**Walking-aid cane robot: product brief**

**Who and why**
- Rehabilitation laboratories order these singly, five a year in all, for walking sessions with people whose legs are weak.
- The robot rolls beside and slightly ahead of the user, watches the legs and offers a handle to lean on. A therapist walks along.

**What it must do**
- Carry 50 kg straight down on the handle, on floors within 2° of level.
- Climb a 1:12 ramp when nobody leans on it.
- Travel in any direction and turn on the spot, at up to 1 m/s.
- Run a two-hour session on level floors.
- Hold still without power, yet let one person push it away with a flat battery.
- Offer a latching stop button that faces the user and withstands a 100 N slap.

**Size and mass**
- At most 420 × 420 mm in plan, to leave room for feet.
- Top of the handle between 900 and 1,100 mm.
- At most 18 kg.
- At least 25 mm of ground clearance, wheels excepted.

**Must fit**
- The laboratories' fanless PC: foot 112 × 240 mm, 56 mm high, four M4 on 88 × 200 mm, 19 V.
- Their laser range finder: 50 × 50 × 70 mm, four M3 on a 40 mm square, USB. It must scan the legs at 350 to 500 mm above the floor.
- A 24 V-class charger with a three-pin XLR plug.

**Environment and service**
- Dry, indoor use.
- Battery and fuses reachable without loosening the handle's support.

**Cost and maker**
- Aim: €6,000 a robot for parts and outside work; at most €3,000 for dedicated tooling.
- The maker is a small machine and sheet-metal shop. One fitter assembles, and there is no budget for large moulds.

## Design

**1. Start from tipping**

I allow 15 kg for the robot, so the floor carries 65 kg × 9.81 = 638 N. A tall handle on a small base tips long before metal breaks, so tipping sets the load cases.

With three wheels whose inner rollers touch the floor 150 mm from the centre, the tipping line is 75 mm from the pole. The loaded robot bears 638 × 75 / 996 = 48 N sideways at the handle on a level floor, and about 30 N on 2°. I take 48 N as the largest push in any direction. Toward one wheel it adds 48 × 996 × 2 / (3 × 150) = 212 N to its share of 213 N. Each wheel is therefore designed for 425 N.

**2. Three omni wheels**

- Two driven wheels and a castor can't move sideways, so the base would have to swing round near the user's feet.
- Four omni wheels at the 420 mm limit would put the tipping line about 145 mm out and nearly double the sideways push. They need a fourth drive, driver and wheel, and some suspension to keep all four on the floor.
- Three wheels always stand firm and serve the cost aim. The narrower stance could throw a leaning user, who must therefore wear the harness named under the weak spots.

Spreading three wheels to 420 mm moves the line only to about 88 mm, and takes room from the feet. I keep the wheel centres 162 mm out, which makes the base 374 mm wide. The 99 mm motor units then meet near the centre with about 3.4 mm between their rounded encoders.

**3. Put the bearings inside the wheels**

Each 127 mm wheel has two staggered rows of 11 barrel rollers, so one row carries while the other crosses a gap. The hub sleeve is hollow, 38 mm inside, and a 35 mm bearing cup reaches into it. The two 6001 bearings have their centres at 151.5 and 169.5 mm; the roller rows run at 150 and 174 mm. A catalogue wheel with a small bore would leave the bearings inboard of 144 mm and the outer row 30 mm beyond them.

- **Shaft:** C45 steel, turned, with ground bearing seats. At its 11.5 mm relief, 425 N × 23.5 mm gives 67 MPa. Tripled for the notch, 201 MPa stays under C45's fatigue strength of about 250 MPa.
- **Cup:** turned 6061, with spigot, flange face and bearing seat finished in one chucking.
- **Discs:** laser-cut 6 mm 6061, milled with grooves that trap 3 mm roller pins.
- **Rollers:** NBR moulded onto sintered bronze bushes. At 330 a year, their small mould is the dedicated tool worth paying for.

The pins are the most stressed pieces. With 425 N spread over the 21.4 mm slot and free ends, one sees about 430 MPa. Soft ISO 2338 pins could bend at that, so the pins are hardened ones to ISO 8734. The bush and the grooves help, but a load test must settle it.

**4. Drive, hold, and let go**

In the worst heading one wheel gives two thirds of the thrust. With 3% rolling drag:

| Case | Needed at a wheel | Available |
|---|---|---|
| Loaded, 2° | 638 × 0.065 × 2/3 × 0.0635 = 1.75 N m | 3.2 N m rated |
| Unloaded, 1:12 | 0.7 N m | 3.2 N m rated |
| Standing on 1:12, user leaning | 2.25 N m | brake 0.2 × 25 = 5 N m |

A bought 24 V, 80 W gear motor with 25:1 reduction, encoder and power-off brake covers all three. At 180 rpm the rim runs at 1.2 m/s. An Oldham coupling, rated 4.7 N m and 9 N m at peak, takes up to 0.2 mm of offset and keeps wheel load out of the gearhead.

Power-off brakes would strand a dead robot. One red foot lever under the chassis therefore throws all three hand releases through forks in its hub. It turns 20°, moves 58 mm at the paddle and needs no current.

**5. Build upward, because one level is too small**

The PC, battery and boards cover about 67,000 mm² in plan. That is 85% of a 316 mm disc, before any posts or leads. I stack them: PC on the chassis, battery above it, boards above that, and a deck at 370 mm.

- **Chassis:** 6 mm 6061, laser-cut and drilled. The drives hang below and drop out whole.
- **Frame:** two 4 mm plates on twelve hexagon posts, at a pitch of 158 mm. The PC and the battery both fit between the posts.
- **Base tray and battery fittings:** 1.5 mm 5052, cut and bent, so they need no tooling.

**6. Keep the user's load in metal up to the grip**

Load runs from handle to pole, deck, posts, chassis, brackets and wheels. The cover carries none of it.

The pole is a 40 × 2 mm 6061 tube, welded to an 8 mm foot with four gussets. Its weakest section is the 16 mm lead outlet, 50 mm above the deck. There, 48 N × 576 mm on about 1,430 mm³ gives 19 MPa, even without counting the welded boss. Welding softens 6061-T6 to about 115 MPa, so the tube won't bend; the welds' fatigue is still to be worked out. The outlet lies midway between two gussets. A sliding pole would suit more users but adds a joint in this path; a fixed tube can be cut to another length for another order.

The grip is a printed PA12 loop. A start button is in the handle's foot.

The stop button sits below the grip at 702 mm, on a printed clamp that turns it toward the user and 70° up. Facing level, it would tip the empty robot at 31 N. At 70°, a 100 N slap along its axis pushes 34 N sideways and 94 N down. Half of the sideways push acts across the nearest tipping line: 34 × 0.5 × 0.721 = 12.3 N m. Against it stand 147 × 0.075 + 94 × 0.081 = 18.6 N m. The two would be equal at about 60°.

**7. A cover that lifts over the cane**

A moulded cover would need the large tool that the brief rules out. The shell is printed in PA12 with a 3 mm wall. Its 249 mm mouth passes deck, range finder and handle, so three screws free it.

**8. Leads and stopping**

Leads rise through 20 mm holes in the chassis and through cable ways that open to the plates' rims, so finished leads go in with plugs on. Split grommets close round them. The stop leads run inside the pole, with glands to seal them and ties to take a pull.

The stop first slows the base, then sets the brakes, then cuts the motor supply by a hardware timer. A tilt sensor lets the robot warn and stop past 2°. No sensor measures the load on the handle, so telling a loaded ramp from an unloaded one is left to the software. A load cell under the handle must therefore stop the base past 2° whenever someone leans, slowly enough not to tip it on the way down a ramp. The model doesn't have it: its type, its seat between pole and handle and the way of its lead have to be worked out before release. With 50 kg of weights on the handle and 2° downhill, 30 × 0.996 / (50 × 0.996 + 15 × 0.22) allows 0.56 m/s², or 1.8 s from 1 m/s. The planned 0.6 s would tip it, so slowing time and timers must be lengthened, then tried.

**Making and assembly**

1. Fill the wheels with rollers; build each bearing cup and drive on the bench.
2. Screw the lower posts to the chassis. This comes first, because one post screw ends up behind a drive.
3. Hang the foot lever, bolt on the drives, then fit the tray, PC and wheels.
4. Add the plates, posts and boards.
5. Weld the pole, fit its buttons and handle, and bolt it to the deck with the range finder. Bolt the deck to the posts.
6. Plug in the leads, slide in the battery from the rear and test the stop and the brakes with the wheels lifted.
7. Lower the shell over the cane.

For service, remove three screws and lift the shell to reach the fuses. Four thumb screws then free the battery.

**Check against the brief**

- **50 kg within 2°:** to be tested. Drives and brakes have margin; the roller pins decide, and the printed grip, whose bending and creep must be worked out. Stopping from 1 m/s under this load without tipping is missed until the slowing time and timers are lengthened.
- **1:12 ramp unloaded:** met, 0.7 of 3.2 N m. Stopping there when someone does lean is missed until the load cell is worked out.
- **Any direction, 1 m/s:** met, 1.2 m/s in the slowest heading, and 1.2 × 21/24 = 1.05 m/s at the battery's lowest 21 V. Driven alike, the wheels turn it on the spot.
- **Two hours:** to be tested. About 80 W from 240 Wh suggests three.
- **Holds unpowered:** met, the brake gives 5 N m against 2.25 N m.
- **Can be pushed away:** to be tested. The foot lever frees the brakes, but the gearheads' drag is still to be measured.
- **Stop button, 100 N:** to be tested. A slap along the button's axis doesn't tip the empty robot, 12.3 against 18.6 N m; the clamp itself must still prove its strength. The button latches and tilts toward the user.
- **Plan size:** met, 374 × 352 mm.
- **Handle height:** met, 996 mm, but not adjustable.
- **Mass:** met by estimate, 15 kg; to be weighed.
- **Ground clearance:** met, 32.5 mm under the bearing cups' flanges.
- **PC, range finder, charger:** met, with holes on 88 × 200 and 40 × 40 mm, 19 V, USB and a three-pin XLR socket. The scan window is 422 to 443 mm high.
- **Service access:** met; the cane stays bolted to the deck.
- **Dry, indoor use:** met; the wheels' bearings are sealed and their steel shafts blackened.
- **Cost and tooling:** not costed. Three drives instead of four, cut-and-bent sheet and a printed shell serve the aim. Quotes must be held against €6,000 a robot and €3,000 for tooling, and one fitter's assembly tried.

**Weak spots that remain**

- This is no aid against a fall. With nobody leaning on it, 11 N sideways at the handle lifts a wheel. An overhead harness must catch the user, which ties sessions to its rail. Once the load cell and every other open point are settled, the robot may be released for such sessions only, and the manual and the rating plate must say so. Whether a laboratory has a rail must be asked before it orders.
- A level push of about 31 N on the stop button, or 15 N straight across the nearest tipping line, also tips the robot unless someone holds or loads the handle. So does a 100 N slap flatter than about 60°, or than about 75° if it pushes straight across the nearest tipping line, where 26 × 0.721 = 18.7 N m meet 147 × 0.075 + 97 × 0.081 = 18.9 N m. The slap must come from nearly straight above. That stays open: the laboratories must be asked whether a slap along the button's axis is enough; if not, the button's place or the base must change.
- On a 1:12 ramp a leaning user leaves only about 4.5 N of sideways reserve. The 2° limit on loaded use must be respected.

design.py (build123d, millimetres) builds the pieces and their assembly, and ends with product, the parts list, where each made piece names the folder of its shop programs. Its other words: bodies: what moves as one, the first standing still; joins: how the copies of a body hold; joints: a tree, each at 0 in the pose drawn; stops: copies that meet at the end of a range; followers: pushed along until they touch; rolls: how it runs on the floor; cables: drawn only; order: each copy with the way it comes from, and how far; show: about six seconds of the product at work; along: threaded on before the wire is fixed; carries: the load of its use; yearly: how many are made in a year; spec: the ratings, loads, sizes and flows of such a product; drives: what moves each axis; tools: tool points with their payload. Part 1 of 3:

FILE: design.py
"""Walking-aid cane robot on three omni wheels."""

import math
from collections import namedtuple

from build123d import *


UP = (Align.CENTER, Align.CENTER, Align.MIN)
DOWN = (Align.CENTER, Align.CENTER, Align.MAX)
PITCH = {3: 0.5, 4: 0.7, 5: 0.8, 6: 1, 8: 1.25}  # ISO metric coarse
CLEAR = {3: 3.4, 4: 4.5, 5: 5.5, 6: 6.6, 8: 9}  # ISO 273, medium
SINK = 2.24  # head of an ISO 10642 screw, in diameters
LEAD_IN, EDGE = 0.5, 0.3
PushButton = namedtuple("PushButton", "neck head_d head_h ring_d cap_d travel thread_l depth nut_af")

# Omni wheels: two staggered rows of barrel rollers
WHEEL_ANGLES = {"left wheel": 210, "right wheel": 330, "rear wheel": 90}
WHEEL_D = 127
AXLE_Z = WHEEL_D / 2
WHEEL_R = 162  # from the pole to the middle of a wheel
ROW_PITCH = 24
ROLLERS = 11  # a row; an odd number, so that half a turn staggers the second row
ROLLER_D, ROLLER_L = 19, 19.6
ROLLER_R = (WHEEL_D - ROLLER_D) / 2
BUSH_D, BUSH_BORE, BUSH_L = 7, 3.1, 20.6
PIN_D, PIN_L = 3, 30
DISC_D, DISC_T, DISC_BORE = 122, 6, 42
TOOTH_CHAMFER = 5  # a wheel that meets a door sill sideways rides up it
SLOT_W, SLOT_FLOOR, SLOT_CORNER = BUSH_L + 0.8, 43.5, 2  # the end play outlasts the laser's scatter
SPACER_D, SPACER_T = 76, ROW_PITCH - 2 * DISC_T
STACK = ROW_PITCH + 2 * DISC_T
WHEEL_BOLTS, WHEEL_BOLT_PCD, HUB_SCREW_PCD = 6, 60, 25
HUB_D, HUB_T, HUB_WEB = 70, 4, 3
SLEEVE_D, SLEEVE_BORE, HUB_PILOT, HUB_PILOT_L = DISC_BORE - 0.04, 38, 36, 5
HUB_R = WHEEL_R + STACK / 2

# Drives; a name in _R is a distance from the pole along the wheel's axis
MOTOR_R = 109
GEAR_D, GEAR_L, CAN_D, CAN_L, BRAKE_D, BRAKE_L, ENCODER_D, ENCODER_L = 42, 42, 45, 34, 39, 15, 30, 8
GEAR_BOSS, GEAR_BOSS_H, GEAR_PCD, GEAR_THREAD_L = 28, 2.5, 35, 8
MOTOR_SHAFT_D, MOTOR_SHAFT_L, SHAFT_FLAT = 10, 15, 1
MOTOR_SOCKET, MOTOR_SOCKET_X, MOTOR_SOCKET_Y = (12, 9, 13), -25, 6  # one for windings and brake, one for the sensors
BRAKE_R = MOTOR_R - GEAR_L - CAN_L - BRAKE_L / 2
BRAKE_PIN_D, BRAKE_PIN_ROOT, BRAKE_PIN_TIP, BRAKE_THROW = 4, 14, 23, 24  # lever of the brake's hand release, which clicks in at both ends of its throw
BRACKET_W, BRACKET_H, BRACKET_L, BRACKET_FACE, BRACKET_CORNER = 80, 50, 36, 22, 3
BRACKET_R = MOTOR_R + BRACKET_FACE
BRACKET_GAP, RECESS_D, RECESS_L, MOTOR_PILOT = 46, 44, 17, GEAR_BOSS + 0.1
CHEEK_X = 31.5
BRACKET_BOLT_HOLES = [(side * CHEEK_X, z) for side in (-1, 1) for z in (-8, -28)]
BRACKET_FOOT_HOLES = [(side * CHEEK_X, -18) for side in (-1, 1)]
BOLT_SEAT_D, BOLT_SEAT_L, BRACKET_THREAD_L = 9.5, 10.5, 10  # a drive is bolted on from below, and drops out whole
BEARING_BORE, BEARING_D, BEARING_W, BEARING_RING, BEARING_GAP = 12, 28, 8, 17.1, 10  # 6001-2RS
CUP_D, CUP_L, CUP_LIP, CUP_LIP_D, CUP_MOUTH_D, CUP_MOUTH_L = 35, 44, 1.5, 24, 29, 12
CUP_FLANGE_D, CUP_FLANGE_T, CUP_PCD, CUP_SPIGOT_D, CUP_SPIGOT_L = 62, 5, 52, RECESS_D - 0.04, 2
KEY_HOLE_D = 6  # lets a hexagon key reach the coupling
BORE_CLIP_GROOVE, BORE_CLIP_SLOT, BORE_CLIP_T = 29.4, 1.3, 1.2  # DIN 472 for 28
SHAFT_CLIP_GROOVE, SHAFT_CLIP_SLOT, SHAFT_CLIP_T = 11.5, 1.1, 1  # DIN 471 for 12
SHOULDER_R = BRACKET_R + CUP_L - CUP_LIP
CLIP_R = SHOULDER_R - 2 * BEARING_W - BEARING_GAP
COUPLING_R, COUPLING_D, COUPLING_L, COUPLING_BORE = 113, 25, 32, MOTOR_SHAFT_D  # Oldham coupling; each hub stops on a shoulder of its shaft
COUPLING_HUB_L, COUPLING_DISC_L, TENON_W, TENON_H = 11.5, 8, 6, 3.5  # the disc floats 0.5 from each hub
HUB_SLIT, HUB_SEAT_D, HUB_SEAT = 1, 5.8, (2.5, -8.25, COUPLING_HUB_L / 2)  # where the head of a hub's clamp screw bears
KEY_HOLE_Z = COUPLING_R + COUPLING_L - HUB_SEAT[2] - BRACKET_R
STUB_D, STUB_L = COUPLING_BORE - 0.02, 11
SHAFT_R = COUPLING_R + COUPLING_L - STUB_L
SHAFT_L = HUB_R + HUB_T - HUB_WEB - SHAFT_R
SHOULDER_D, SHAFT_FLANGE_D, SHAFT_FLANGE_T = 16, HUB_PILOT - 0.04, 5
INNER_SPACER, OUTER_SPACER = (SHOULDER_D, BEARING_BORE + 0.2), (BEARING_D - 0.1, CUP_LIP_D)  # outside and bore
SPACER_COLLAR_D, SPACER_COLLAR_L = CUP_LIP_D - 0.6, 6  # keeps the inner spacer on the axis until the shaft is in

# Base
CHASSIS_D, CHASSIS_T, CHASSIS_Z, CHASSIS_CORNER = 316, 6, 87, 10
CHASSIS_TOP = CHASSIS_Z + CHASSIS_T
BRACKET_TOP = CHASSIS_Z - AXLE_Z
TRAY_T, TRAY_BEND, TRAY_WALL, TRAY_WALL_L, TRAY_H = 1.5, 1.5, 86, 126, 47
TRAY_FOLD = TRAY_WALL - TRAY_BEND - TRAY_T
TRAY_END, TRAY_EAR_W = BRACKET_R - 1, BRACKET_W - 4
TRAY_Z = CHASSIS_Z - BRACKET_H - TRAY_T
GROMMET_LIP, GROMMET_BARB, GROMMET_SLIT = 2.5, 0.8, 0.3
PLUG_HOLE, PLUG_BORE, PLUG_GROMMET_D = 20, 15, 25  # holes that a lead passes with its plug on

# Freewheel lever: it turns under the middle of the chassis, and throws the hand releases of all three brakes
RELEASE_ANGLE, RELEASE_THROW, RELEASE_T, RELEASE_BEND = 150, 20, 3, 3  # halfway between two wheels, on the side away from the user
RELEASE_HUB_D, FORK_W, FORK_ROOT_R = 62, 5, 22
ARM_W, ARM_KNEE, ARM_ELBOW = 14, (100, -19), (130, -6)  # radius and angle; the arm passes between a motor bracket and a grommet
GUIDE_R, GUIDE_W = 142, 26  # the ends of its slot are the lever's stops
PADDLE_R, PADDLE_W, PADDLE_H, PADDLE_CORNER = 166, 30, 45, 6
SLIDER_D, SLIDER_L, SLIDER_FLANGE_D, SLIDER_FLANGE_T, SLIDER_PLAY = 8, RELEASE_T + 0.4, 15, 1.6, 0.3  # the lever hangs on two bushes
RELEASE_Z = CHASSIS_Z - SLIDER_L

# Frame; its places are (u, v), turned against the wheels by FRAME_TURN
FRAME_TURN = -20
POST_PITCH, POST_AF, LOWER_POST_L, POST_L = 158, 14, 95, 84
POST_STUD_L, POST_THREAD_L, POST_RELIEF_D, POST_RELIEF_L = 17, 16, 6.2, 3
POSTS = [(i * POST_PITCH / 2, j * POST_PITCH / 2) for i in (-1, 1) for j in (-1, 1)]
PLATE_D, PLATE_T = 256, 4
BATTERY_PLATE_Z = CHASSIS_TOP + LOWER_POST_L
BOARD_PLATE_Z = BATTERY_PLATE_Z + PLATE_T + POST_L
DECK_Z = BOARD_PLATE_Z + PLATE_T + POST_L
MOTOR_GROMMETS = [(-79, 5), (70, -44), (62, 40)]  # left, right, rear
RISER_U, RISER_V, RISER_HOLE, RISER_BORE, RISER_D = 98, 40, 25, 19, 31  # cable ways through both plates
RISERS = [(i * RISER_U, j * RISER_V) for i in (-1, 1) for j in (-1, 1)]
RISER_SLOT = 8  # open to the rim, so that finished leads are laid in from the side
EAR_R, EAR_W, EAR_CORNER, EAR_SCREW_R = 161, 18, 3, 155  # three ears of the battery plate carry the shell
EAR_ANGLE = WHEEL_ANGLES["rear wheel"] + 28 - FRAME_TURN  # a driver reaches them from below, between wheel and chassis

# Industrial PC
PC_U, PC_W, PC_L, PC_H = -10, 112, 150, 56
PC_FOOT_L, PC_FOOT_T, PC_FOOT_CORNER, PC_PANEL_T = 240, 3, 10, 2
PC_SCREWS = [(PC_U + i * 44, j * 100) for i in (-1, 1) for j in (-1, 1)]
PC_FINS, PC_FIN_PITCH, PC_FIN_H = 13, 8, 10
PC_SEAM_H, PC_SEAM_DEPTH = 2.5, 1.5
PC_PORT_Z, PC_USB_V, PC_JACK_V = 20, (-14, 14), -62
USB_SHELL, USB_GRIP, USB_SPRING = (12, 4.5, 10), (16, 8, 24), 0.04  # USB-A; the plug presses the socket's springs back
JACK_D, JACK_L, JACK_GRIP_D, JACK_GRIP_L = 5.5, 10, 11, 26  # DC 5.5 x 2.5

# Supply
BATTERY_W, BATTERY_L, BATTERY_H = 90, 150, 70
STRAP_T, STRAP_BEND, STRAP_W, STRAP_SPAN, STRAP_PLAY, BATTERY_LIP_H = 1.5, 1.5, 50, 136, 1, 15
PAD_T, PAD_SQUEEZE, PAD_L = 8, 2.6, 80
STRAP_H = BATTERY_H + PAD_T - PAD_SQUEEZE + STRAP_T
STRAP_SCREWS = [(i * 60, j * 15) for i in (-1, 1) for j in (-1, 1)]
CONVERTER_V, CONVERTER, CONVERTER_FOOT_L, CONVERTER_FOOT_T, CONVERTER_HOLES = 99, (54, 38, 22), 78, 3, 68
CONVERTER_TERMINAL_U, CONVERTER_TERMINAL = 18, (9, 12, 6)
THUMB_D, THUMB_T, THUMB_H, THUMB_COLLAR, THUMB_L, THUMB_KNURLS = 16, 3.5, 9.5, 8, 8, 46  # DIN 464 M4
LAMP_PLACE = (-60, BRACKET_R)  # across and along the left wheel's axis
LAMP_BRACKET_W, LAMP_BRACKET_H, LAMP_BRACKET_T, LAMP_BRACKET_FOOT, LAMP_BRACKET_BEND, LAMP_BRACKET_CORNER = 34, 44, 2, 26, 2, 3
LAMP_SCREWS = [(-9, 18), (9, 18)]
LAMP_Z, LAMP_HOLE, LAMP_LENS_D, LAMP_LENS_H, LAMP_DEPTH = 22, 20, 23, 3.5, 14  # 20 mm snap-in pilot lamp, its back
# The main switch and the charge socket sit in the deck behind the pole, far from the wheels and in reach from a chair
SWITCH_Y, CHARGE_Y, PANEL_PLAY = 75, 105, 0.2
CHARGE_HOLE, CHARGE_FLANGE, CHARGE_CORNER, CHARGE_HOLES = 24, (31, 26, 2.5), 3.5, [(-12, -9.5), (12, 9.5)]  # XLR socket, size D, as on wheelchairs
CHARGE_BODY_D, CHARGE_DEPTH, CHARGE_CUP_L, CHARGE_PCD = 23.6, 19, 5, 8
CHARGE_MOUTH_D, CHARGE_INSERT_D, CHARGE_MOUTH_L, CHARGE_PIN_D = 19.4, 15.8, 14, 2.4  # IEC 61076-2-103
CHARGE_CAP_D, CHARGE_CAP_T, CHARGE_CAP_L, CHARGE_CAP_GRIP, CHARGE_CAP_TAB = 22, 2.5, 6, 0.8, (10, 2.5, 10)

# Circuit boards: outline, and the middle of each plug
BOARD_T, BOARD_CORNER, BOARD_HOLE, BOARD_INSET, STANDOFF_L = 1.6, 3, 3.2, 4, 8
BOARD_Z = BOARD_PLATE_Z + PLATE_T + STANDOFF_L
POWER_BOARD, POWER_PLACE = (130, 76), (0, -66, 0)
POWER_PLUGS = {"battery": (-57, 19), "charge": (-58, -3), "switch": (-58, -20), "19 V": (-45, -31), "stop": (-8, -32), "link": (10, -32), "lamp": (48, -33), "left wheel": (6, 31), "right wheel": (27, 31), "rear wheel": (48, 31)}
CONTROL_BOARD, CONTROL_PLACE = (56, 90), (-15, 80, -90)
CONTROL_PLUGS = {"left wheel": (22, -25), "rear wheel": (22, 0), "right wheel": (22, 25), "link": (0, -39), "stop": (-22, 28), "start": (-22, 12), "USB": (0, 44)}
DRIVER_BOARD = (54, 72)
DRIVER_PLACES = {"left wheel": (-56, 13, 0), "right wheel": (56, 13, 0), "rear wheel": (0, 13, 0)}
DRIVER_PLUGS = {"motor": (0, 30), "supply": (-12, -30), "logic": (8, -31), "sensors": (22.5, -14)}
BOARDS = [(POWER_BOARD, POWER_PLACE), (CONTROL_BOARD, CONTROL_PLACE), *[(DRIVER_BOARD, place) for place in DRIVER_PLACES.values()]]

# Shell and deck
DECK_D, DECK_T = 246, 6
DECK_TOP = DECK_Z + DECK_T
SHELL_Z, SHELL_BOTTOM_D, SHELL_WAIST_D, SHELL_TOP_D, SHELL_WALL = 184, 332, 308, 258, 3
SHELL_H = DECK_TOP - SHELL_Z
SHELL_MOUTH_D, SHELL_RIM_H, SHELL_EDGE = 249, 8, 1.2
LUG_R, LUG_W, LUG_H, LUG_ROOT_H, LUG_PLAY = 148, 24, 10, 22, 0.4  # the lugs clear deck and plates, so that the shell lifts off over the cane
NOTCH_ANGLE, NOTCH_W, NOTCH_R = 233, 10, 119
DECK_GLANDS = [(73, -12), (108, 25)]  # the first stands on the deck; the second hangs under it
STOP_LEAD_D, STOP_LEAD_PITCH = 2.5, 3
GLAND_D, GLAND_PITCH, GLAND_THREAD_L, GLAND_BORE = 12, 1.5, 7, 7.8  # M12 x 1.5, EN 60423
GLAND_AF, GLAND_RING, GLAND_HEX_H, GLAND_NECK_D, GLAND_NUT, GLAND_H, GLAND_DOME = 15, 1, 5, 12.4, (6, 13), 20, 4
TIE_W, TIE_T, TIE_HEAD = 2.5, 1, (4.5, 4, 4.5)  # a tie behind each gland takes a hard pull on the lead
LABEL, LABEL_PLACE = (42, 74, 0.5), (-91, 4, -6)
SCANNER_Y, SCANNER_W, SCANNER_BODY_H, SCANNER_H, SCANNER_HOLES, SCANNER_THREAD_L = -94, 50, 41, 70, 40, 6
SCANNER_COLLAR_D, SCANNER_COLLAR_H, SCANNER_WINDOW_D, SCANNER_CAP_D, SCANNER_MOUNT_T = 44, 8, 40, 36, 3
SCANNER_PLUG_AT, SCANNER_PLUG, SCANNER_SLEEVE_L, SCANNER_SLEEVE_D = (-8, 7), (24, 14, 11), 9, (9, 5.5)
SCANNER_FEET_GAP, SCANNER_FEET_H, SCANNER_LID_D, SCANNER_LID_RECESS = 30, 2, 28, 0.6

# Cane
POLE_D, POLE_WALL, POLE_L = 40, 2, 540
POLE_TOP = DECK_TOP + POLE_L
FOOT_D, FOOT_T, FOOT_BORE, FOOT_PCD = 120, 8, POLE_D + 0.4, 90
GUSSET_L, GUSSET_H, GUSSET_T, GUSSET_TOE, GUSSET_SWEEP_R = 34, 55, 5, 4, 130
OUTLET_Z, OUTLET_ANGLE = 420, 25
BOSS_D, BOSS_H, BOSS_SPIGOT_D, BOSS_SPIGOT_L, OUTLET_HOLE = 19, 4, 15.8, 4, 16  # a welded boss gives the stop leads' gland a flat seat and a thread
TOP_FLANGE_D, TOP_FLANGE_T, HANDLE_PCD = 82, 5, 62
SPIGOT_D, SPIGOT_BORE, SPIGOT_L, CROSS_SCREWS = POLE_D - 2 * POLE_WALL - 0.3, 24, 36, (10, 26)
HANDLE_H, HANDLE_FOOT_T, HANDLE_DEPTH, HANDLE_EDGE = 81, 10, 28, 2.5
HANDLE_OUTSIDE = [(38, 1), (68, 34), (56, HANDLE_H)]
HANDLE_INSIDE = [(30, 5), (58, 35), (53, 55)]
INSERT_D, INSERT_L = 5, 8
START_Z = POLE_TOP + TOP_FLANGE_T + HANDLE_FOOT_T
START_HOLE, START_PANEL, START_NUT_ROOM = 16.2, 5, 28  # in the handle's foot
START_BUTTON = PushButton(neck=16, head_d=18, head_h=2, ring_d=14.4, cap_d=12, travel=2.5, thread_l=15, depth=26, nut_af=18)
MAIN_SWITCH = PushButton(neck=22, head_d=25, head_h=2.2, ring_d=19.4, cap_d=17, travel=3, thread_l=16, depth=30, nut_af=25)
BUTTON_CAP_H, BUTTON_RISE, BUTTON_TAB_L = 2.8, 0.3, 7
BUTTON_NUT_H, BUTTON_NUT_Z, BUTTON_NUT_PLAY = 3, -2, 0.08
CLAMP_Z, CLAMP_H, CLAMP_BORE, CLAMP_D = 702, 20, POLE_D + 0.1, 45
CLAMP_SLIT, CLAMP_EAR, CLAMP_SCREW_Y = 1.5, (18, 13), 27
STOP_PLACE = (-21, -42, 0)  # the button's panel, from the middle of the clamp
STOP_TILT = 70  # degrees up from level; under about 60, a slap of 100 N would tip the empty robot
STOP_Z = CLAMP_Z + STOP_PLACE[2]
STOP_LEAD_Z = STOP_Z - 26
STOP_LEAD_ANGLE, STOP_LEAD_HOLE, STOP_LEAD_LIP, STOP_LEAD_WALL = 218, 11, 14, 2.5  # two-hole grommet in the pole, under the clamp
HOOD_W, HOOD_DEPTH, HOOD_ARM = 30, 22, (21, 41)  # the arm runs in the panel's plane, from the button to the middle of the pole
HOOD_BORE, HOOD_PANEL = 25.5, 3.5  # the bore takes the ring nut's tubular key
STOP_HEAD_D, STOP_HEAD_H, STOP_RISE, STOP_TRAVEL = 32, 11, 20.5, 4
STOP_DISH_D, STOP_DISH_DEPTH, STOP_PIP_D = 20, 0.6, 8
STOP_NECK, STOP_HOLE, STOP_COLLAR, STOP_NUT_H, STOP_DEPTH, STOP_TAB_L, STOP_TAB_PITCH = 16, 16.3, 20, 3.5, 14, 5.5, 6  # 16 mm panel switch
STOP_KEY_W, STOP_KEY_R, KEY_PLAY = 1.5, 9.6, 0.15  # lug in the notch of an IEC 60947-5-1 D16 cut-out, which takes the twist

FRAME = Rot(0, 0, FRAME_TURN)


def polar(radius, angle):
    return (radius * math.cos(math.radians(angle)), radius * math.sin(math.radians(angle)))


def circle_of(pcd, count, start=0):
    return [polar(pcd / 2, start + k * 360 / count) for k in range(count)]


def turned(points, angle):
    return [tuple(Vector(*point).rotate(Axis.Z, angle))[:2] for point in points]


def by_wheel(angle, across, along):
    """A place in plan, given across and along the axis of the wheel at that angle."""
    return turned([(along, across)], angle)[0]


def slot_angle(u, v):
    """A cable way opens along the diagonal of its quarter."""
    return math.degrees(math.atan2(v / abs(v), u / abs(u)))


def board_holes(size):
    return [(i * (size[0] / 2 - BOARD_INSET), j * (size[1] / 2 - BOARD_INSET)) for i in (-1, 1) for j in (-1, 1)]


def on_board(place, point):
    (x, y), = turned([point], place[2])
    return (place[0] + x, place[1] + y)


BRACKET_SCREWS = [by_wheel(a, x, BRACKET_R + z) for a in WHEEL_ANGLES.values() for x, z in BRACKET_BOLT_HOLES]
TRAY_SCREWS = [by_wheel(a, x, BRACKET_R + z) for a in WHEEL_ANGLES.values() for x, z in BRACKET_FOOT_HOLES]
LAMP_BRACKET_SCREWS = [by_wheel(WHEEL_ANGLES["left wheel"], LAMP_PLACE[0] + x, LAMP_PLACE[1] - y) for x, y in LAMP_SCREWS]
RELEASE_SCREWS = [(0, 0), polar(GUIDE_R, RELEASE_ANGLE)]
CHARGE_SCREWS = [(x, CHARGE_Y + y) for x, y in CHARGE_HOLES]
ONE_LEAD, TWO_LEADS = [(0, 0)], circle_of(STOP_LEAD_PITCH, 2)
STANDOFFS = [on_board(place, hole) for size, place in BOARDS for hole in board_holes(size)]
CONVERTER_SCREWS = [(i * CONVERTER_HOLES / 2, -CONVERTER_V) for i in (-1, 1)]
EAR_SCREWS = circle_of(2 * EAR_SCREW_R, 3, EAR_ANGLE)
FOOT_BOLTS = circle_of(FOOT_PCD, 4, 45)
SCANNER_SCREWS = [(i * SCANNER_HOLES / 2, SCANNER_Y + j * SCANNER_HOLES / 2) for i in (-1, 1) for j in (-1, 1)]
STOP_PLANE = Plane(STOP_PLACE, x_dir=(1, 0, 0), z_dir=(0, *polar(1, 180 - STOP_TILT)))


def radial(angle, radius, z):
    """A plane that faces outward at that angle, with its y upward."""
    return Plane((*polar(radius, angle), z), x_dir=(*polar(1, angle + 90), 0), z_dir=(*polar(1, angle), 0))


def rims(part, diameter, z):
    """The round edges of that diameter at that height."""
    return part.edges().filter_by(GeomType.CIRCLE).filter_by(lambda e: abs(2 * e.radius - diameter) < 0.005 and abs(e.arc_center.Z - z) < 0.005)


def tap_depths(size, thread):
    """Tap drill, and how deep it goes under a blind thread."""
    return round(size - PITCH[size] + 0.01, 1), thread + 3 * PITCH[size]


def blind_thread(size, thread):
    """The room of a blind tapped hole, from z = 0 down."""
    drill, depth = tap_depths(size, thread)
    with BuildPart() as room:
        Cylinder(size / 2, thread, align=DOWN)
        Cylinder(drill / 2, depth, align=DOWN)
    return room.part


# ---------------------------------------------------------------- wheels

def make_roller_tyre():
    end = math.sqrt(AXLE_Z**2 - (ROLLER_L / 2) ** 2) - ROLLER_R  # the barrel follows the wheel's circle
    with BuildPart() as tyre:
        with BuildSketch(Plane.XZ):
            with BuildLine():
                ThreePointArc((end, -ROLLER_L / 2), (ROLLER_D / 2, 0), (end, ROLLER_L / 2))
                Polyline((end, ROLLER_L / 2), (BUSH_D / 2, ROLLER_L / 2), (BUSH_D / 2, -ROLLER_L / 2), (end, -ROLLER_L / 2))
            make_face()
        revolve(axis=Axis.Z)
        fillet(rims(tyre, 2 * end, ROLLER_L / 2) + rims(tyre, 2 * end, -ROLLER_L / 2), 1)
    return tyre.part


def make_roller_bush():
    with BuildPart() as bush:
        Cylinder(BUSH_D / 2, BUSH_L)
        Hole(BUSH_BORE / 2)
    return bush.part


def disc_star():
    with BuildSketch() as star:
        Circle(DISC_D / 2)
        with PolarLocations(SLOT_FLOOR + ROLLER_D, ROLLERS):
            RectangleRounded(2 * ROLLER_D, SLOT_W, SLOT_CORNER, mode=Mode.SUBTRACT)
        fillet(star.vertices().filter_by(lambda v: Vector(v).length > DISC_D / 2 - 0.1), 1)
    return star.sketch


def make_roller_disc():
    """Half of a row: two of them, face to face, shut the pins in their grooves."""
    star = disc_star()
    with BuildPart() as disc:
        with BuildSketch():
            add(star)
            Circle(DISC_BORE / 2, mode=Mode.SUBTRACT)
            with PolarLocations(WHEEL_BOLT_PCD / 2, WHEEL_BOLTS):
                Circle(CLEAR[3] / 2, mode=Mode.SUBTRACT)
        extrude(amount=-DISC_T)
        chamfer(rims(disc, DISC_BORE, 0), LEAD_IN)
        with BuildSketch(Plane.XZ):
            Polygon((DISC_D / 2 - TOOTH_CHAMFER, -DISC_T), (DISC_D / 2 + 1, -DISC_T), (DISC_D / 2 + 1, TOOTH_CHAMFER + 1 - DISC_T), align=None)
        revolve(axis=Axis.Z, mode=Mode.SUBTRACT)
        with PolarLocations(ROLLER_R, ROLLERS):
            Cylinder(PIN_D / 2, 2 * ROLLER_R * math.tan(math.pi / ROLLERS), rotation=(90, 0, 0), mode=Mode.SUBTRACT)
        with PolarLocations(ROLLER_R / math.cos(math.pi / ROLLERS), ROLLERS, 180 / ROLLERS):
            Sphere(PIN_D / 2 + 0.02, mode=Mode.SUBTRACT)  # where two grooves meet
    return disc.part


def make_row_spacer():
    with BuildPart() as spacer:
        Cylinder(SPACER_D / 2, SPACER_T, align=UP)
        Hole(DISC_BORE / 2)
        chamfer(spacer.edges().filter_by(GeomType.CIRCLE), LEAD_IN)
        with PolarLocations(WHEEL_BOLT_PCD / 2, WHEEL_BOLTS):
            Hole(CLEAR[3] / 2)
    return spacer.part


def make_wheel_hub():
    floor = HUB_T - HUB_WEB
    with BuildPart() as hub:
        with BuildSketch(Plane.XZ):
            Polygon((0, floor), (HUB_PILOT / 2, floor), (HUB_PILOT / 2, floor - HUB_PILOT_L), (SLEEVE_BORE / 2, floor - HUB_PILOT_L - 1), (SLEEVE_BORE / 2, -STACK),
                    (SLEEVE_D / 2, -STACK), (SLEEVE_D / 2, 0), (HUB_D / 2, 0), (HUB_D / 2, HUB_T), (0, HUB_T), align=None)
        revolve(axis=Axis.Z)
        chamfer(rims(hub, SLEEVE_D, -STACK) + rims(hub, SLEEVE_BORE, -STACK) + rims(hub, HUB_D, HUB_T), LEAD_IN)
        with PolarLocations(HUB_SCREW_PCD / 2, WHEEL_BOLTS):
            Hole(CLEAR[4] / 2)
        with PolarLocations(WHEEL_BOLT_PCD / 2, WHEEL_BOLTS):
            Hole(3 / 2)
    return hub.part


# ---------------------------------------------------------------- drives

def make_wheel_shaft():
    clip, shoulder, flange = CLIP_R - SHAFT_R, SHOULDER_R - SHAFT_R, SHAFT_L - SHAFT_FLANGE_T
    relief = shoulder - SHAFT_CLIP_SLOT  # run-out for the grinding wheel
    with BuildPart() as shaft:
        Cylinder(STUB_D / 2, STUB_L, align=UP)
        for diameter, start, end in ((BEARING_BORE, STUB_L, clip - SHAFT_CLIP_SLOT), (SHAFT_CLIP_GROOVE, clip - SHAFT_CLIP_SLOT, clip), (BEARING_BORE, clip, relief),
                                     (SHAFT_CLIP_GROOVE, relief, shoulder), (SHOULDER_D, shoulder, flange), (SHAFT_FLANGE_D, flange, SHAFT_L)):
            with Locations((0, 0, start)):
                Cylinder(diameter / 2, end - start, align=UP)
        chamfer(rims(shaft, STUB_D, 0) + rims(shaft, SHAFT_FLANGE_D, SHAFT_L), LEAD_IN)
        chamfer(rims(shaft, BEARING_BORE, STUB_L), EDGE)
        with Locations((0, COUPLING_BORE / 2 - SHAFT_FLAT, 0)):
            Box(STUB_D, STUB_D, STUB_L, align=(Align.CENTER, Align.MIN, Align.MIN), mode=Mode.SUBTRACT)
        with PolarLocations(HUB_SCREW_PCD / 2, WHEEL_BOLTS, 30):
            Hole(4 / 2, 2 * SHAFT_L)
    return shaft.part


def make_inner_spacer():
    outside, bore = INNER_SPACER
    with BuildPart() as spacer:
        Cylinder(outside / 2, BEARING_GAP, align=UP)
        with Locations((0, 0, BEARING_GAP / 2)):
            Cylinder(SPACER_COLLAR_D / 2, SPACER_COLLAR_L)
        Hole(bore / 2)
        chamfer(rims(spacer, bore, 0) + rims(spacer, bore, BEARING_GAP), LEAD_IN)
        chamfer(spacer.edges().filter_by(GeomType.CIRCLE).group_by(SortBy.RADIUS)[-1], LEAD_IN)
    return spacer.part


def make_outer_spacer():
    outside, bore = OUTER_SPACER
    with BuildPart() as spacer:
        Cylinder(outside / 2, BEARING_GAP, align=UP)
        Hole(bore / 2)
    return spacer.part


def make_coupling_hub():
    """A slit hub with a D bore; its back lies on z = 0 and its tenon runs along x."""
    with BuildPart() as hub:
        Cylinder(COUPLING_D / 2, COUPLING_HUB_L + TENON_H, align=UP)
        chamfer(rims(hub, COUPLING_D, 0), EDGE)
        with Locations(*[(0, side * (TENON_W + COUPLING_D) / 2, COUPLING_HUB_L) for side in (-1, 1)]):
            Box(COUPLING_D, COUPLING_D, TENON_H, align=UP, mode=Mode.SUBTRACT)
        with BuildSketch():
            Circle(COUPLING_BORE / 2)
            with Locations((0, COUPLING_BORE / 2 - SHAFT_FLAT)):
                Rectangle(COUPLING_BORE, COUPLING_BORE, align=(Align.CENTER, Align.MIN), mode=Mode.SUBTRACT)
            Rectangle(HUB_SLIT, COUPLING_D, align=(Align.CENTER, Align.MAX))
        extrude(amount=COUPLING_L, mode=Mode.SUBTRACT)
        with Locations(Location(HUB_SEAT, (0, 90, 0))):
            Cylinder(HUB_SEAT_D / 2, COUPLING_D, align=UP, mode=Mode.SUBTRACT)
            Cylinder(CLEAR[3] / 2, HUB_SEAT[0], align=DOWN, mode=Mode.SUBTRACT)
            Cylinder(3 / 2, COUPLING_D, align=DOWN, mode=Mode.SUBTRACT)
    return hub.part


def make_coupling_disc():
    with BuildPart() as disc:
        Cylinder(COUPLING_D / 2, COUPLING_DISC_L)
        with Locations((0, 0, COUPLING_DISC_L / 2)):
            Box(2 * COUPLING_D, TENON_W, TENON_H, align=DOWN, mode=Mode.SUBTRACT)
        with Locations((0, 0, -COUPLING_DISC_L / 2)):
            Box(TENON_W, 2 * COUPLING_D, TENON_H, align=UP, mode=Mode.SUBTRACT)
    return disc.part


def make_bearing_cup():
    clip = CLIP_R - BRACKET_R
    with BuildPart() as cup:
        with BuildSketch(Plane.XZ):
            Polygon((CUP_MOUTH_D / 2, -CUP_SPIGOT_L), (CUP_SPIGOT_D / 2, -CUP_SPIGOT_L), (CUP_SPIGOT_D / 2, 0), (CUP_FLANGE_D / 2, 0), (CUP_FLANGE_D / 2, CUP_FLANGE_T),
                    (CUP_D / 2, CUP_FLANGE_T), (CUP_D / 2, CUP_L), (CUP_LIP_D / 2, CUP_L), (CUP_LIP_D / 2, CUP_L - CUP_LIP), (BEARING_D / 2, CUP_L - CUP_LIP),
                    (BEARING_D / 2, CUP_MOUTH_L + 1), (CUP_MOUTH_D / 2, CUP_MOUTH_L), align=None)
        revolve(axis=Axis.Z)
        chamfer(rims(cup, CUP_SPIGOT_D, -CUP_SPIGOT_L) + rims(cup, CUP_MOUTH_D, -CUP_SPIGOT_L) + rims(cup, CUP_D, CUP_L) + rims(cup, CUP_FLANGE_D, CUP_FLANGE_T), LEAD_IN)
        with Locations((0, 0, clip)):
            Cylinder(BORE_CLIP_GROOVE / 2, BORE_CLIP_SLOT, align=DOWN, mode=Mode.SUBTRACT)
        with PolarLocations(CUP_PCD / 2, 4, 45):
            Hole(CLEAR[4] / 2)
        with Locations((0, HUB_SEAT[1], KEY_HOLE_Z)):
            Cylinder(KEY_HOLE_D / 2, CUP_D, rotation=(0, -90, 0), align=UP, mode=Mode.SUBTRACT)
    return cup.part


def make_motor_bracket():
    """Its face lies on z = 0 with the wheel's axis at the origin; y is up."""
    screw_hole = blind_thread(4, BRACKET_THREAD_L)
    with BuildPart() as bracket:
        with Locations((0, BRACKET_TOP, 0)):
            Box(BRACKET_W, BRACKET_H, BRACKET_L, align=(Align.CENTER, Align.MAX, Align.MAX))
        fillet(bracket.edges().filter_by(Axis.Z), BRACKET_CORNER)
        with Locations((0, 0, -BRACKET_FACE)):
            Box(BRACKET_GAP, 2 * BRACKET_H, BRACKET_L, align=DOWN, mode=Mode.SUBTRACT)
        CounterBoreHole(MOTOR_PILOT / 2, RECESS_D / 2, RECESS_L)
        chamfer(rims(bracket, RECESS_D, 0) + rims(bracket, MOTOR_PILOT, -BRACKET_FACE), LEAD_IN)
        with PolarLocations(GEAR_PCD / 2, 4, 45):
            Hole(CLEAR[4] / 2)
        with PolarLocations(CUP_PCD / 2, 4, 45):
            add(screw_hole, mode=Mode.SUBTRACT)
        with Locations(*[Location((x, BRACKET_TOP - BRACKET_H, z), (90, 0, 0)) for x, z in BRACKET_BOLT_HOLES]):
            CounterBoreHole(CLEAR[5] / 2, BOLT_SEAT_D / 2, BOLT_SEAT_L)
        with Locations(*[Location((x, BRACKET_TOP - BRACKET_H, z), (90, 0, 0)) for x, z in BRACKET_FOOT_HOLES]):
            add(screw_hole, mode=Mode.SUBTRACT)
    return bracket.part


def make_gearhead():
    with BuildPart() as gearhead:
        Cylinder(GEAR_D / 2, GEAR_L, align=DOWN)
        chamfer(gearhead.edges().filter_by(GeomType.CIRCLE), 0.4)
        Cylinder(GEAR_BOSS / 2, GEAR_BOSS_H, align=UP)
        with PolarLocations(GEAR_PCD / 2, 4, 45):
            Hole(4 / 2, GEAR_THREAD_L)
        Hole(MOTOR_SHAFT_D / 2 + 0.05, GEAR_THREAD_L)
    return gearhead.part


def make_motor():
    with BuildPart() as motor:
        with Locations((0, 0, -GEAR_L)):
            Cylinder(CAN_D / 2, CAN_L, align=DOWN)
        fillet(motor.edges().filter_by(GeomType.CIRCLE), 1)
    return motor.part


def make_brake():
    """Springs close it on the motor's tail; its coil opens it, and so does a cam that the hand release turns."""
    flank = BRAKE_PIN_D / 2 / math.sin(math.radians(BRAKE_THROW / 2))  # the sides of the lever's slot meet this far below the axis
    with BuildPart() as brake:
        with Locations((0, 0, -GEAR_L - CAN_L)):
            Cylinder(BRAKE_D / 2, BRAKE_L, align=DOWN)
        chamfer(brake.edges().group_by(Axis.Z)[0], LEAD_IN)
        with Locations(*[(MOTOR_SOCKET_X, side * MOTOR_SOCKET_Y, BRAKE_R - MOTOR_R) for side in (-1, 1)]):
            Box(*MOTOR_SOCKET, align=(Align.MIN, Align.CENTER, Align.CENTER))
        with BuildSketch(Plane.XY.offset(BRAKE_R - MOTOR_R)):
            Polygon((0, -flank), *[(x, y - flank) for x, y in (polar(BRAKE_D, 90 + side * BRAKE_THROW / 2) for side in (-1, 1))], align=None)
            Circle(BRAKE_PIN_ROOT, mode=Mode.SUBTRACT)
        extrude(amount=BRAKE_PIN_D / 2 + 0.1, both=True, mode=Mode.SUBTRACT)
    return brake.part


def make_brake_lever():
    """Stands up along y, with the motor's axis at the origin."""
    with BuildPart() as lever:
        with BuildSketch(Plane.XZ.offset(-BRAKE_PIN_ROOT - 0.1)):
            Circle(BRAKE_PIN_D / 2)
        extrude(amount=BRAKE_PIN_ROOT + 0.1 - BRAKE_PIN_TIP)
        chamfer(lever.edges().group_by(Axis.Y)[-1], EDGE)
    return lever.part


def make_encoder():
    with BuildPart() as encoder:
        with Locations((0, 0, -GEAR_L - CAN_L - BRAKE_L)):
            Cylinder(ENCODER_D / 2, ENCODER_L, align=DOWN)
        fillet(encoder.edges().group_by(Axis.Z)[0], 1.5)
    return encoder.part


def make_motor_shaft():
    with BuildPart() as shaft:
        with Locations((0, 0, -GEAR_THREAD_L)):
            Cylinder(MOTOR_SHAFT_D / 2 - 0.01, GEAR_THREAD_L + MOTOR_SHAFT_L, align=UP)
        chamfer(shaft.edges().group_by(Axis.Z)[-1], 0.4)
        with Locations((0, MOTOR_SHAFT_D / 2 - SHAFT_FLAT, COUPLING_R - MOTOR_R)):
            Box(MOTOR_SHAFT_D, MOTOR_SHAFT_D, MOTOR_SHAFT_L, align=(Align.CENTER, Align.MIN, Align.MIN), mode=Mode.SUBTRACT)
    return shaft.part


# ---------------------------------------------------------------- base and frame

def chassis_outline():
    with BuildSketch() as outline:
        Circle(CHASSIS_D / 2)
        with PolarLocations(BRACKET_R, 3, WHEEL_ANGLES["rear wheel"]):
            Rectangle(CHASSIS_D, CHASSIS_D, align=(Align.MIN, Align.CENTER), mode=Mode.SUBTRACT)
        fillet(outline.vertices().filter_by(lambda v: abs(v.Y) > 1), CHASSIS_CORNER)
    return outline.sketch


def make_chassis():
    outline = chassis_outline()
    with BuildPart() as chassis:
        extrude(outline, CHASSIS_T)
        with Locations(Plane.XY.offset(CHASSIS_T)):
            with Locations(*BRACKET_SCREWS):
                Hole(5 / 2)
            with Locations(*turned(PC_SCREWS, FRAME_TURN), *LAMP_BRACKET_SCREWS, *RELEASE_SCREWS):
                Hole(4 / 2)
            with Locations(*turned(MOTOR_GROMMETS, FRAME_TURN)):
                Hole(PLUG_HOLE / 2)
        with Locations(*[Location(post, (180, 0, 0)) for post in turned(POSTS, FRAME_TURN)]):
            CounterSinkHole(CLEAR[6] / 2, SINK * 6 / 2, counter_sink_angle=90)
    return chassis.part


def sheet_bend(length, thickness, radius, rise):
    """A square bend along y that starts at the origin toward +x, with its leg up to z = rise."""
    outer = radius + thickness
    with BuildPart() as bend:
        with BuildSketch(Plane.XZ):
            with BuildLine():
                RadiusArc((0, 0), (outer, outer), -outer)
                Polyline((outer, outer), (outer, rise), (radius, rise), (radius, outer))
                RadiusArc((radius, outer), (0, thickness), radius)
                Line((0, thickness), (0, 0))
            make_face()
        extrude(amount=length / 2, both=True)
    return bend.part


def tray_floor():
    with BuildSketch() as floor:
        RegularPolygon(TRAY_FOLD, 3, major_radius=False, rotation=WHEEL_ANGLES["rear wheel"])
        RegularPolygon(TRAY_END, 3, major_radius=False, rotation=-WHEEL_ANGLES["rear wheel"], mode=Mode.INTERSECT)
        with PolarLocations(TRAY_END / 2, 3, WHEEL_ANGLES["rear wheel"]):
            RectangleRounded(TRAY_END, TRAY_EAR_W, BRACKET_CORNER)  # ears under the motor brackets
        with Locations(*TRAY_SCREWS):
            Circle(CLEAR[4] / 2, mode=Mode.SUBTRACT)
    return floor.sketch


def make_base_tray():
    floor, wall = tray_floor(), sheet_bend(TRAY_WALL_L, TRAY_T, TRAY_BEND, TRAY_H)
    with BuildPart() as tray:
        extrude(floor, TRAY_T)
        with PolarLocations(TRAY_FOLD, 3, -WHEEL_ANGLES["rear wheel"]):
            add(wall)
    return tray.part


def release_plate():
    """The flat of the freewheel lever up to its bend; its paddle lies on +x."""
    corners = [Vector(0, 0), Vector(*polar(*ARM_KNEE)), Vector(*polar(*ARM_ELBOW))]
    with BuildLine() as guide:
        CenterArc((0, 0), GUIDE_R, -RELEASE_THROW / 2, RELEASE_THROW)
    with BuildSketch() as plate:
        Circle(RELEASE_HUB_D / 2)
        for start, end in zip(corners, corners[1:]):
            SlotCenterPoint((start + end) / 2, end, ARM_W)
        SlotArc(guide.edge(), GUIDE_W)
        with Locations((GUIDE_R, 0)):
            Rectangle(PADDLE_R - RELEASE_BEND - RELEASE_T - GUIDE_R, PADDLE_W, align=(Align.MIN, Align.CENTER))
        SlotArc(guide.edge(), SLIDER_D + SLIDER_PLAY, mode=Mode.SUBTRACT)
        Circle((SLIDER_D + SLIDER_PLAY) / 2, mode=Mode.SUBTRACT)
        with PolarLocations(RELEASE_HUB_D / 2, 3, WHEEL_ANGLES["rear wheel"] - RELEASE_ANGLE):
            SlotOverall(RELEASE_HUB_D - 2 * FORK_ROOT_R, FORK_W, mode=Mode.SUBTRACT)  # a fork for each brake's lever
    return plate.sketch


def make_release_lever():
    plate, paddle = release_plate(), sheet_bend(PADDLE_W, RELEASE_T, RELEASE_BEND, PADDLE_H)
    with BuildPart() as lever:
        extrude(plate, RELEASE_T)
        with Locations((PADDLE_R - RELEASE_BEND - RELEASE_T, 0)):
            add(paddle)
        fillet(lever.edges().filter_by(Axis.X).group_by(Axis.Z)[-1], PADDLE_CORNER)
    return lever.part


def make_release_bush():
    with BuildPart() as bush:
        Cylinder(SLIDER_D / 2, SLIDER_L, align=UP)
        Cylinder(SLIDER_FLANGE_D / 2, SLIDER_FLANGE_T, align=DOWN)
        chamfer(rims(bush, SLIDER_D, SLIDER_L), EDGE)
        Hole(CLEAR[4] / 2)
    return bush.part


def hexagon_bar(length):
    with BuildPart() as bar:
        with BuildSketch():
            RegularPolygon(POST_AF / 2, 6, major_radius=False)
        extrude(amount=length)
    return bar.part


def make_lower_post():
    bar, upper, lower = hexagon_bar(LOWER_POST_L), blind_thread(8, POST_THREAD_L), blind_thread(6, POST_THREAD_L)
    with BuildPart() as post:
        add(bar)
        with Locations((0, 0, LOWER_POST_L)):
            add(upper, mode=Mode.SUBTRACT)
        add(lower, rotation=(180, 0, 0), mode=Mode.SUBTRACT)
    return post.part


def make_post():
    bar, upper = hexagon_bar(POST_L), blind_thread(8, POST_THREAD_L)
    with BuildPart() as post:
        add(bar)
        Cylinder(POST_RELIEF_D / 2, POST_RELIEF_L, align=DOWN)
        with Locations((0, 0, -POST_RELIEF_L)):
            Cylinder(8 / 2, POST_STUD_L - POST_RELIEF_L, align=DOWN)
        chamfer(rims(post, 8, -POST_STUD_L), 1)
        with Locations((0, 0, POST_L)):
            add(upper, mode=Mode.SUBTRACT)
    return post.part


def frame_plate(ears=False):
    with BuildSketch() as plate:
        Circle(PLATE_D / 2)
        if ears:
            with PolarLocations(EAR_R / 2, len(EAR_SCREWS), EAR_ANGLE):
                RectangleRounded(EAR_R, EAR_W, EAR_CORNER)
            with Locations(*EAR_SCREWS):
                Circle(CLEAR[4] / 2, mode=Mode.SUBTRACT)
        with Locations(*POSTS):
            Circle(CLEAR[8] / 2, mode=Mode.SUBTRACT)
        with Locations(*[Location(riser, slot_angle(*riser)) for riser in RISERS]):
            Circle(RISER_HOLE / 2, mode=Mode.SUBTRACT)
            Rectangle(2 * RISER_HOLE, RISER_SLOT, align=(Align.MIN, Align.CENTER), mode=Mode.SUBTRACT)
    return plate.sketch


def make_battery_plate():
    outline = frame_plate(ears=True)
    with BuildPart() as plate:
        extrude(outline, PLATE_T)
        with Locations(*STRAP_SCREWS, *CONVERTER_SCREWS):
            Hole(4 / 2)
    return plate.part


def make_board_plate():
    outline = frame_plate()
    with BuildPart() as plate:
        extrude(outline, PLATE_T)
        with Locations(*STANDOFFS):
            Hole(3 / 2)
    return plate.part


def battery_tray_floor():
    with BuildSketch() as floor:
        Rectangle(BATTERY_W, BATTERY_L + 2 * STRAP_PLAY)
        RectangleRounded(STRAP_SPAN, STRAP_W, 4)
        with Locations(*STRAP_SCREWS):
            Circle(CLEAR[4] / 2, mode=Mode.SUBTRACT)
    return floor.sketch


def make_battery_tray():
    floor, lip = battery_tray_floor(), sheet_bend(BATTERY_W, STRAP_T, STRAP_BEND, BATTERY_LIP_H)
    with BuildPart() as tray:
        extrude(floor, STRAP_T)
        with PolarLocations(BATTERY_L / 2 + STRAP_PLAY, 2, 90):
            add(lip)
    return tray.part


def make_battery_strap():
    inside = BATTERY_W / 2 + STRAP_PLAY
    with BuildPart() as strap:
        with BuildSketch(Plane.XZ) as hat:
            Rectangle(STRAP_SPAN, STRAP_T, align=(Align.CENTER, Align.MIN))
            Rectangle(2 * (inside + STRAP_T), STRAP_H, align=(Align.CENTER, Align.MIN))
            Rectangle(2 * inside, STRAP_H - STRAP_T, align=(Align.CENTER, Align.MIN), mode=Mode.SUBTRACT)
            for x, y, radius in ((inside, 0, STRAP_BEND + STRAP_T), (inside + STRAP_T, STRAP_T, STRAP_BEND), (inside, STRAP_H - STRAP_T, STRAP_BEND), (inside + STRAP_T, STRAP_H, STRAP_BEND + STRAP_T)):
                fillet(hat.vertices().filter_by(lambda v: math.dist((abs(v.X), v.Y), (x, y)) < 0.01), radius)
        extrude(amount=STRAP_W / 2, both=True)
        with Locations(*STRAP_SCREWS):
            Hole(CLEAR[4] / 2)
    return strap.part


def make_battery_pad():
    with BuildPart() as pad:
        Box(PAD_L, STRAP_W, PAD_T, align=UP)
    return pad.part


def make_lamp_bracket():
    """Its face lies on x = 0 and its foot runs toward -x."""
    outer = LAMP_BRACKET_BEND + LAMP_BRACKET_T
    leg = sheet_bend(LAMP_BRACKET_W, LAMP_BRACKET_T, LAMP_BRACKET_BEND, LAMP_BRACKET_H)
    with BuildPart() as bracket:
        with Locations((-outer, 0, 0)):
            add(leg)
            Box(LAMP_BRACKET_FOOT - outer, LAMP_BRACKET_W, LAMP_BRACKET_T, align=(Align.MAX, Align.CENTER, Align.MIN))
        fillet(bracket.edges().filter_by(Axis.X).group_by(Axis.Z)[-1] + bracket.edges().filter_by(Axis.Z).group_by(Axis.X)[0], LAMP_BRACKET_CORNER)
        with Locations(*[(-y, x) for x, y in LAMP_SCREWS]):
            Hole(CLEAR[4] / 2)
        with Locations(radial(0, 0, LAMP_Z)):
            Hole(LAMP_HOLE / 2, outer)
    return bracket.part


def bare_board(size):
    with BuildPart() as board:
        with BuildSketch():
            RectangleRounded(*size, BOARD_CORNER)
            with Locations(*board_holes(size)):
                Circle(BOARD_HOLE / 2, mode=Mode.SUBTRACT)
        extrude(amount=BOARD_T)
    return board.part


def make_power_board():
    return bare_board(POWER_BOARD)


def make_control_board():
    return bare_board(CONTROL_BOARD)


def make_driver_board():
    return bare_board(DRIVER_BOARD)


# ---------------------------------------------------------------- shell and deck

def crowned_drum(inset):
    with BuildPart() as drum:
        with BuildSketch(Plane.XZ):
            with BuildLine():
                side = ThreePointArc((SHELL_BOTTOM_D / 2 - inset, 0), (SHELL_WAIST_D / 2 - inset, SHELL_H / 2), (SHELL_TOP_D / 2 - inset, SHELL_H))
                Polyline(side @ 1, (0, SHELL_H), (0, 0), side @ 0)
            make_face()
        revolve(axis=Axis.Z)
    return drum.part


def shell_lugs():
    """Each sits on an ear of the battery plate, and has a notch that finds it."""
    seat, within = BATTERY_PLATE_Z + PLATE_T - SHELL_Z, crowned_drum(SHELL_WALL / 2)
    with BuildPart() as lug:
        with BuildSketch(Plane.XZ):
            Polygon((LUG_R, seat - PLATE_T), (SHELL_BOTTOM_D / 2, seat - PLATE_T), (SHELL_BOTTOM_D / 2, seat + LUG_ROOT_H), (LUG_R, seat + LUG_H), align=None)
        extrude(amount=LUG_W / 2, both=True)
        with Locations((EAR_R + LUG_PLAY, 0, seat)):
            Box(EAR_R, EAR_W + 2 * LUG_PLAY, PLATE_T, align=(Align.MAX, Align.CENTER, Align.MAX), mode=Mode.SUBTRACT)
        with Locations((EAR_SCREW_R, 0, seat)):
            Cylinder(INSERT_D / 2, INSERT_L + 0.5, align=UP, mode=Mode.SUBTRACT)
    with BuildPart() as lugs:
        with PolarLocations(0, len(EAR_SCREWS), EAR_ANGLE):
            add(lug.part)
        add(within, mode=Mode.INTERSECT)
    return lugs.part


def make_shell():
    outside, inside, lugs = crowned_drum(0), crowned_drum(SHELL_WALL), shell_lugs()
    with BuildPart() as room:
        add(inside)
        with Locations((0, 0, SHELL_H - SHELL_RIM_H)):
            Cylinder(SHELL_TOP_D, SHELL_RIM_H, align=UP, mode=Mode.SUBTRACT)  # leaves a thicker rim round the deck
    with BuildPart() as shell:
        add(outside)
        add(room.part, mode=Mode.SUBTRACT)
        Hole(SHELL_MOUTH_D / 2)
        fillet(rims(shell, SHELL_TOP_D, SHELL_H) + rims(shell, SHELL_BOTTOM_D, 0), SHELL_EDGE)
        add(lugs)
    return shell.part

def deck_outline():
    with BuildSketch() as outline:
        Circle(DECK_D / 2)
        with PolarLocations(NOTCH_R + NOTCH_W / 2, 1, NOTCH_ANGLE):
            SlotCenterToCenter(NOTCH_W, NOTCH_W, mode=Mode.SUBTRACT)
        fillet(outline.vertices().filter_by(lambda v: Vector(v).length > DECK_D / 2 - 0.1 and abs(v.Y) > 1), 1.5)
        for places, hole in ((turned(POSTS, FRAME_TURN), CLEAR[8]), (turned(FOOT_BOLTS, FRAME_TURN), CLEAR[6]), ([(0, 0)], PLUG_HOLE),
                             ([(0, SWITCH_Y)], MAIN_SWITCH.neck + PANEL_PLAY), ([(0, CHARGE_Y)], CHARGE_HOLE)):
            with Locations(*places):
                Circle(hole / 2, mode=Mode.SUBTRACT)
    return outline.sketch


def make_deck():
    outline = deck_outline()
    with BuildPart() as deck:
        extrude(outline, DECK_T)
        with Locations(*SCANNER_SCREWS):
            Hole(CLEAR[3] / 2)
        with Locations(*CHARGE_SCREWS):
            Hole(3 / 2)
        with Locations(*DECK_GLANDS):
            Hole(GLAND_D / 2)
    return deck.part


def make_scanner_mount():
    with BuildPart() as mount:
        with BuildSketch():
            RectangleRounded(SCANNER_W + 1, SCANNER_W + 1, 3)
            with GridLocations(SCANNER_HOLES, SCANNER_HOLES, 2, 2):
                Circle(CLEAR[3] / 2, mode=Mode.SUBTRACT)
        extrude(amount=SCANNER_MOUNT_T)
    return mount.part


def make_rating_plate():
    with BuildPart() as plate:
        with BuildSketch():
            RectangleRounded(*LABEL[:2], 2)
        extrude(amount=LABEL[2])
    return plate.part


# ---------------------------------------------------------------- cane

def make_foot_flange():
    with BuildPart() as flange:
        with BuildSketch():
            Circle(FOOT_D / 2)
            Circle(FOOT_BORE / 2, mode=Mode.SUBTRACT)
            with Locations(*FOOT_BOLTS):
                Circle(CLEAR[6] / 2, mode=Mode.SUBTRACT)
        extrude(amount=FOOT_T)
    return flange.part


def make_gusset():
    """Lies flat; the clipped corner clears the weld round the pole."""
    with BuildPart() as gusset:
        with BuildSketch():
            with BuildLine():
                sides = Polyline((GUSSET_TOE, GUSSET_H), (0, GUSSET_H), (0, GUSSET_TOE), (GUSSET_TOE, 0), (GUSSET_L, 0), (GUSSET_L, GUSSET_TOE))
                RadiusArc(sides @ 1, sides @ 0, GUSSET_SWEEP_R)
            make_face()
        extrude(amount=GUSSET_T / 2, both=True)
    return gusset.part


POLE_HOLES = [(OUTLET_ANGLE, OUTLET_Z - DECK_TOP, OUTLET_HOLE), (STOP_LEAD_ANGLE, STOP_LEAD_Z - DECK_TOP, STOP_LEAD_HOLE), *[(90, POLE_L - z, CLEAR[4]) for z in CROSS_SCREWS]]


def make_pole():
    with BuildPart() as pole:
        Cylinder(POLE_D / 2, POLE_L, align=UP)
        Hole(POLE_D / 2 - POLE_WALL)
        for angle, z, hole in POLE_HOLES:
            with Locations(radial(angle, 0, z)):
                Cylinder(hole / 2, POLE_D, align=UP, mode=Mode.SUBTRACT)
    return pole.part


def make_outlet_boss():
    """Its shoulder lies on the pole, on z = 0."""
    with BuildPart() as boss:
        Cylinder(BOSS_D / 2, BOSS_H, align=UP)
        Cylinder(BOSS_SPIGOT_D / 2, BOSS_SPIGOT_L, align=DOWN)
        chamfer(rims(boss, BOSS_SPIGOT_D, -BOSS_SPIGOT_L) + rims(boss, BOSS_D, BOSS_H), EDGE)
        Hole(GLAND_D / 2)
    return boss.part


def make_top_flange():
    with BuildPart() as flange:
        Cylinder(TOP_FLANGE_D / 2, TOP_FLANGE_T, align=UP)
        Cylinder(SPIGOT_D / 2, SPIGOT_L, align=DOWN)
        Hole(SPIGOT_BORE / 2)
        chamfer(rims(flange, SPIGOT_D, -SPIGOT_L) + rims(flange, TOP_FLANGE_D, 0) + rims(flange, TOP_FLANGE_D, TOP_FLANGE_T), LEAD_IN)
        with Locations(*[Location(hole, (180, 0, 0)) for hole in circle_of(HANDLE_PCD, 4, 45)]):
            CounterSinkHole(CLEAR[4] / 2, SINK * 4 / 2, counter_sink_angle=90)
        with Locations(*[radial(90, 0, -z) for z in CROSS_SCREWS]):
            Cylinder(4 / 2, SPIGOT_D, align=UP, mode=Mode.SUBTRACT)
    return flange.part


def make_handle():
    both_sides = lambda half: half + [(-x, z) for x, z in reversed(half)]
    with BuildPart() as handle:
        with BuildSketch(Plane.XZ) as loop:
            Polygon(*both_sides(HANDLE_OUTSIDE), align=None)
            fillet(loop.vertices().filter_by(lambda v: v.Y > HANDLE_FOOT_T), 6)
            Polygon(*both_sides(HANDLE_INSIDE), align=None, mode=Mode.SUBTRACT)
            fillet(loop.vertices().filter_by(lambda v: any(math.dist((abs(v.X), v.Y), corner) < 0.01 for corner in HANDLE_INSIDE[1:])), 3)
        extrude(amount=HANDLE_DEPTH / 2, both=True)
        sides = handle.faces().filter_by(Axis.Y)
        fillet(sides.edges().filter_by(lambda e: e.center().Z > HANDLE_FOOT_T), HANDLE_EDGE)
        Cylinder(TOP_FLANGE_D / 2, HANDLE_FOOT_T, align=UP)
        with PolarLocations(HANDLE_PCD / 2, 4, 45):
            Cylinder(INSERT_D / 2, INSERT_L + 0.5, align=UP, mode=Mode.SUBTRACT)
        Cylinder(START_HOLE / 2, HANDLE_FOOT_T, align=UP, mode=Mode.SUBTRACT)
        Cylinder(START_NUT_ROOM / 2, HANDLE_FOOT_T - START_PANEL, align=UP, mode=Mode.SUBTRACT)
    return handle.part


def make_button_clamp():
    """A slit collar with a hood, open below, that carries the stop button and shelters its leads."""
    arm = Vector(*HOOD_ARM)
    with BuildPart() as clamp:
        with BuildSketch(STOP_PLANE):
            SlotCenterPoint(arm / 2, arm, HOOD_W)
        extrude(amount=-HOOD_DEPTH)
        with Locations(STOP_PLANE):
            Hole(STOP_HOLE / 2, HOOD_PANEL)
            Box(STOP_KEY_W + 2 * KEY_PLAY, STOP_KEY_R + KEY_PLAY, HOOD_PANEL, align=(Align.CENTER, Align.MIN, Align.MAX), mode=Mode.SUBTRACT)
        with Locations(STOP_PLANE.offset(-HOOD_PANEL)):
            Cylinder(HOOD_BORE / 2, HOOD_DEPTH, align=DOWN, mode=Mode.SUBTRACT)
        Cylinder(CLAMP_D / 2, CLAMP_H)
        with Locations((0, CLAMP_SCREW_Y - 1)):
            Box(*CLAMP_EAR, CLAMP_H)
        fillet(clamp.edges().filter_by(Axis.Z).group_by(Axis.Y)[-1], 1.5)
        Hole(CLAMP_BORE / 2)
        Box(CLAMP_SLIT, CLAMP_D, CLAMP_H, align=(Align.CENTER, Align.MIN, Align.CENTER), mode=Mode.SUBTRACT)
        with Locations((0, CLAMP_SCREW_Y)):
            Cylinder(CLEAR[4] / 2, CLAMP_D, rotation=(0, 90, 0), mode=Mode.SUBTRACT)
    return clamp.part
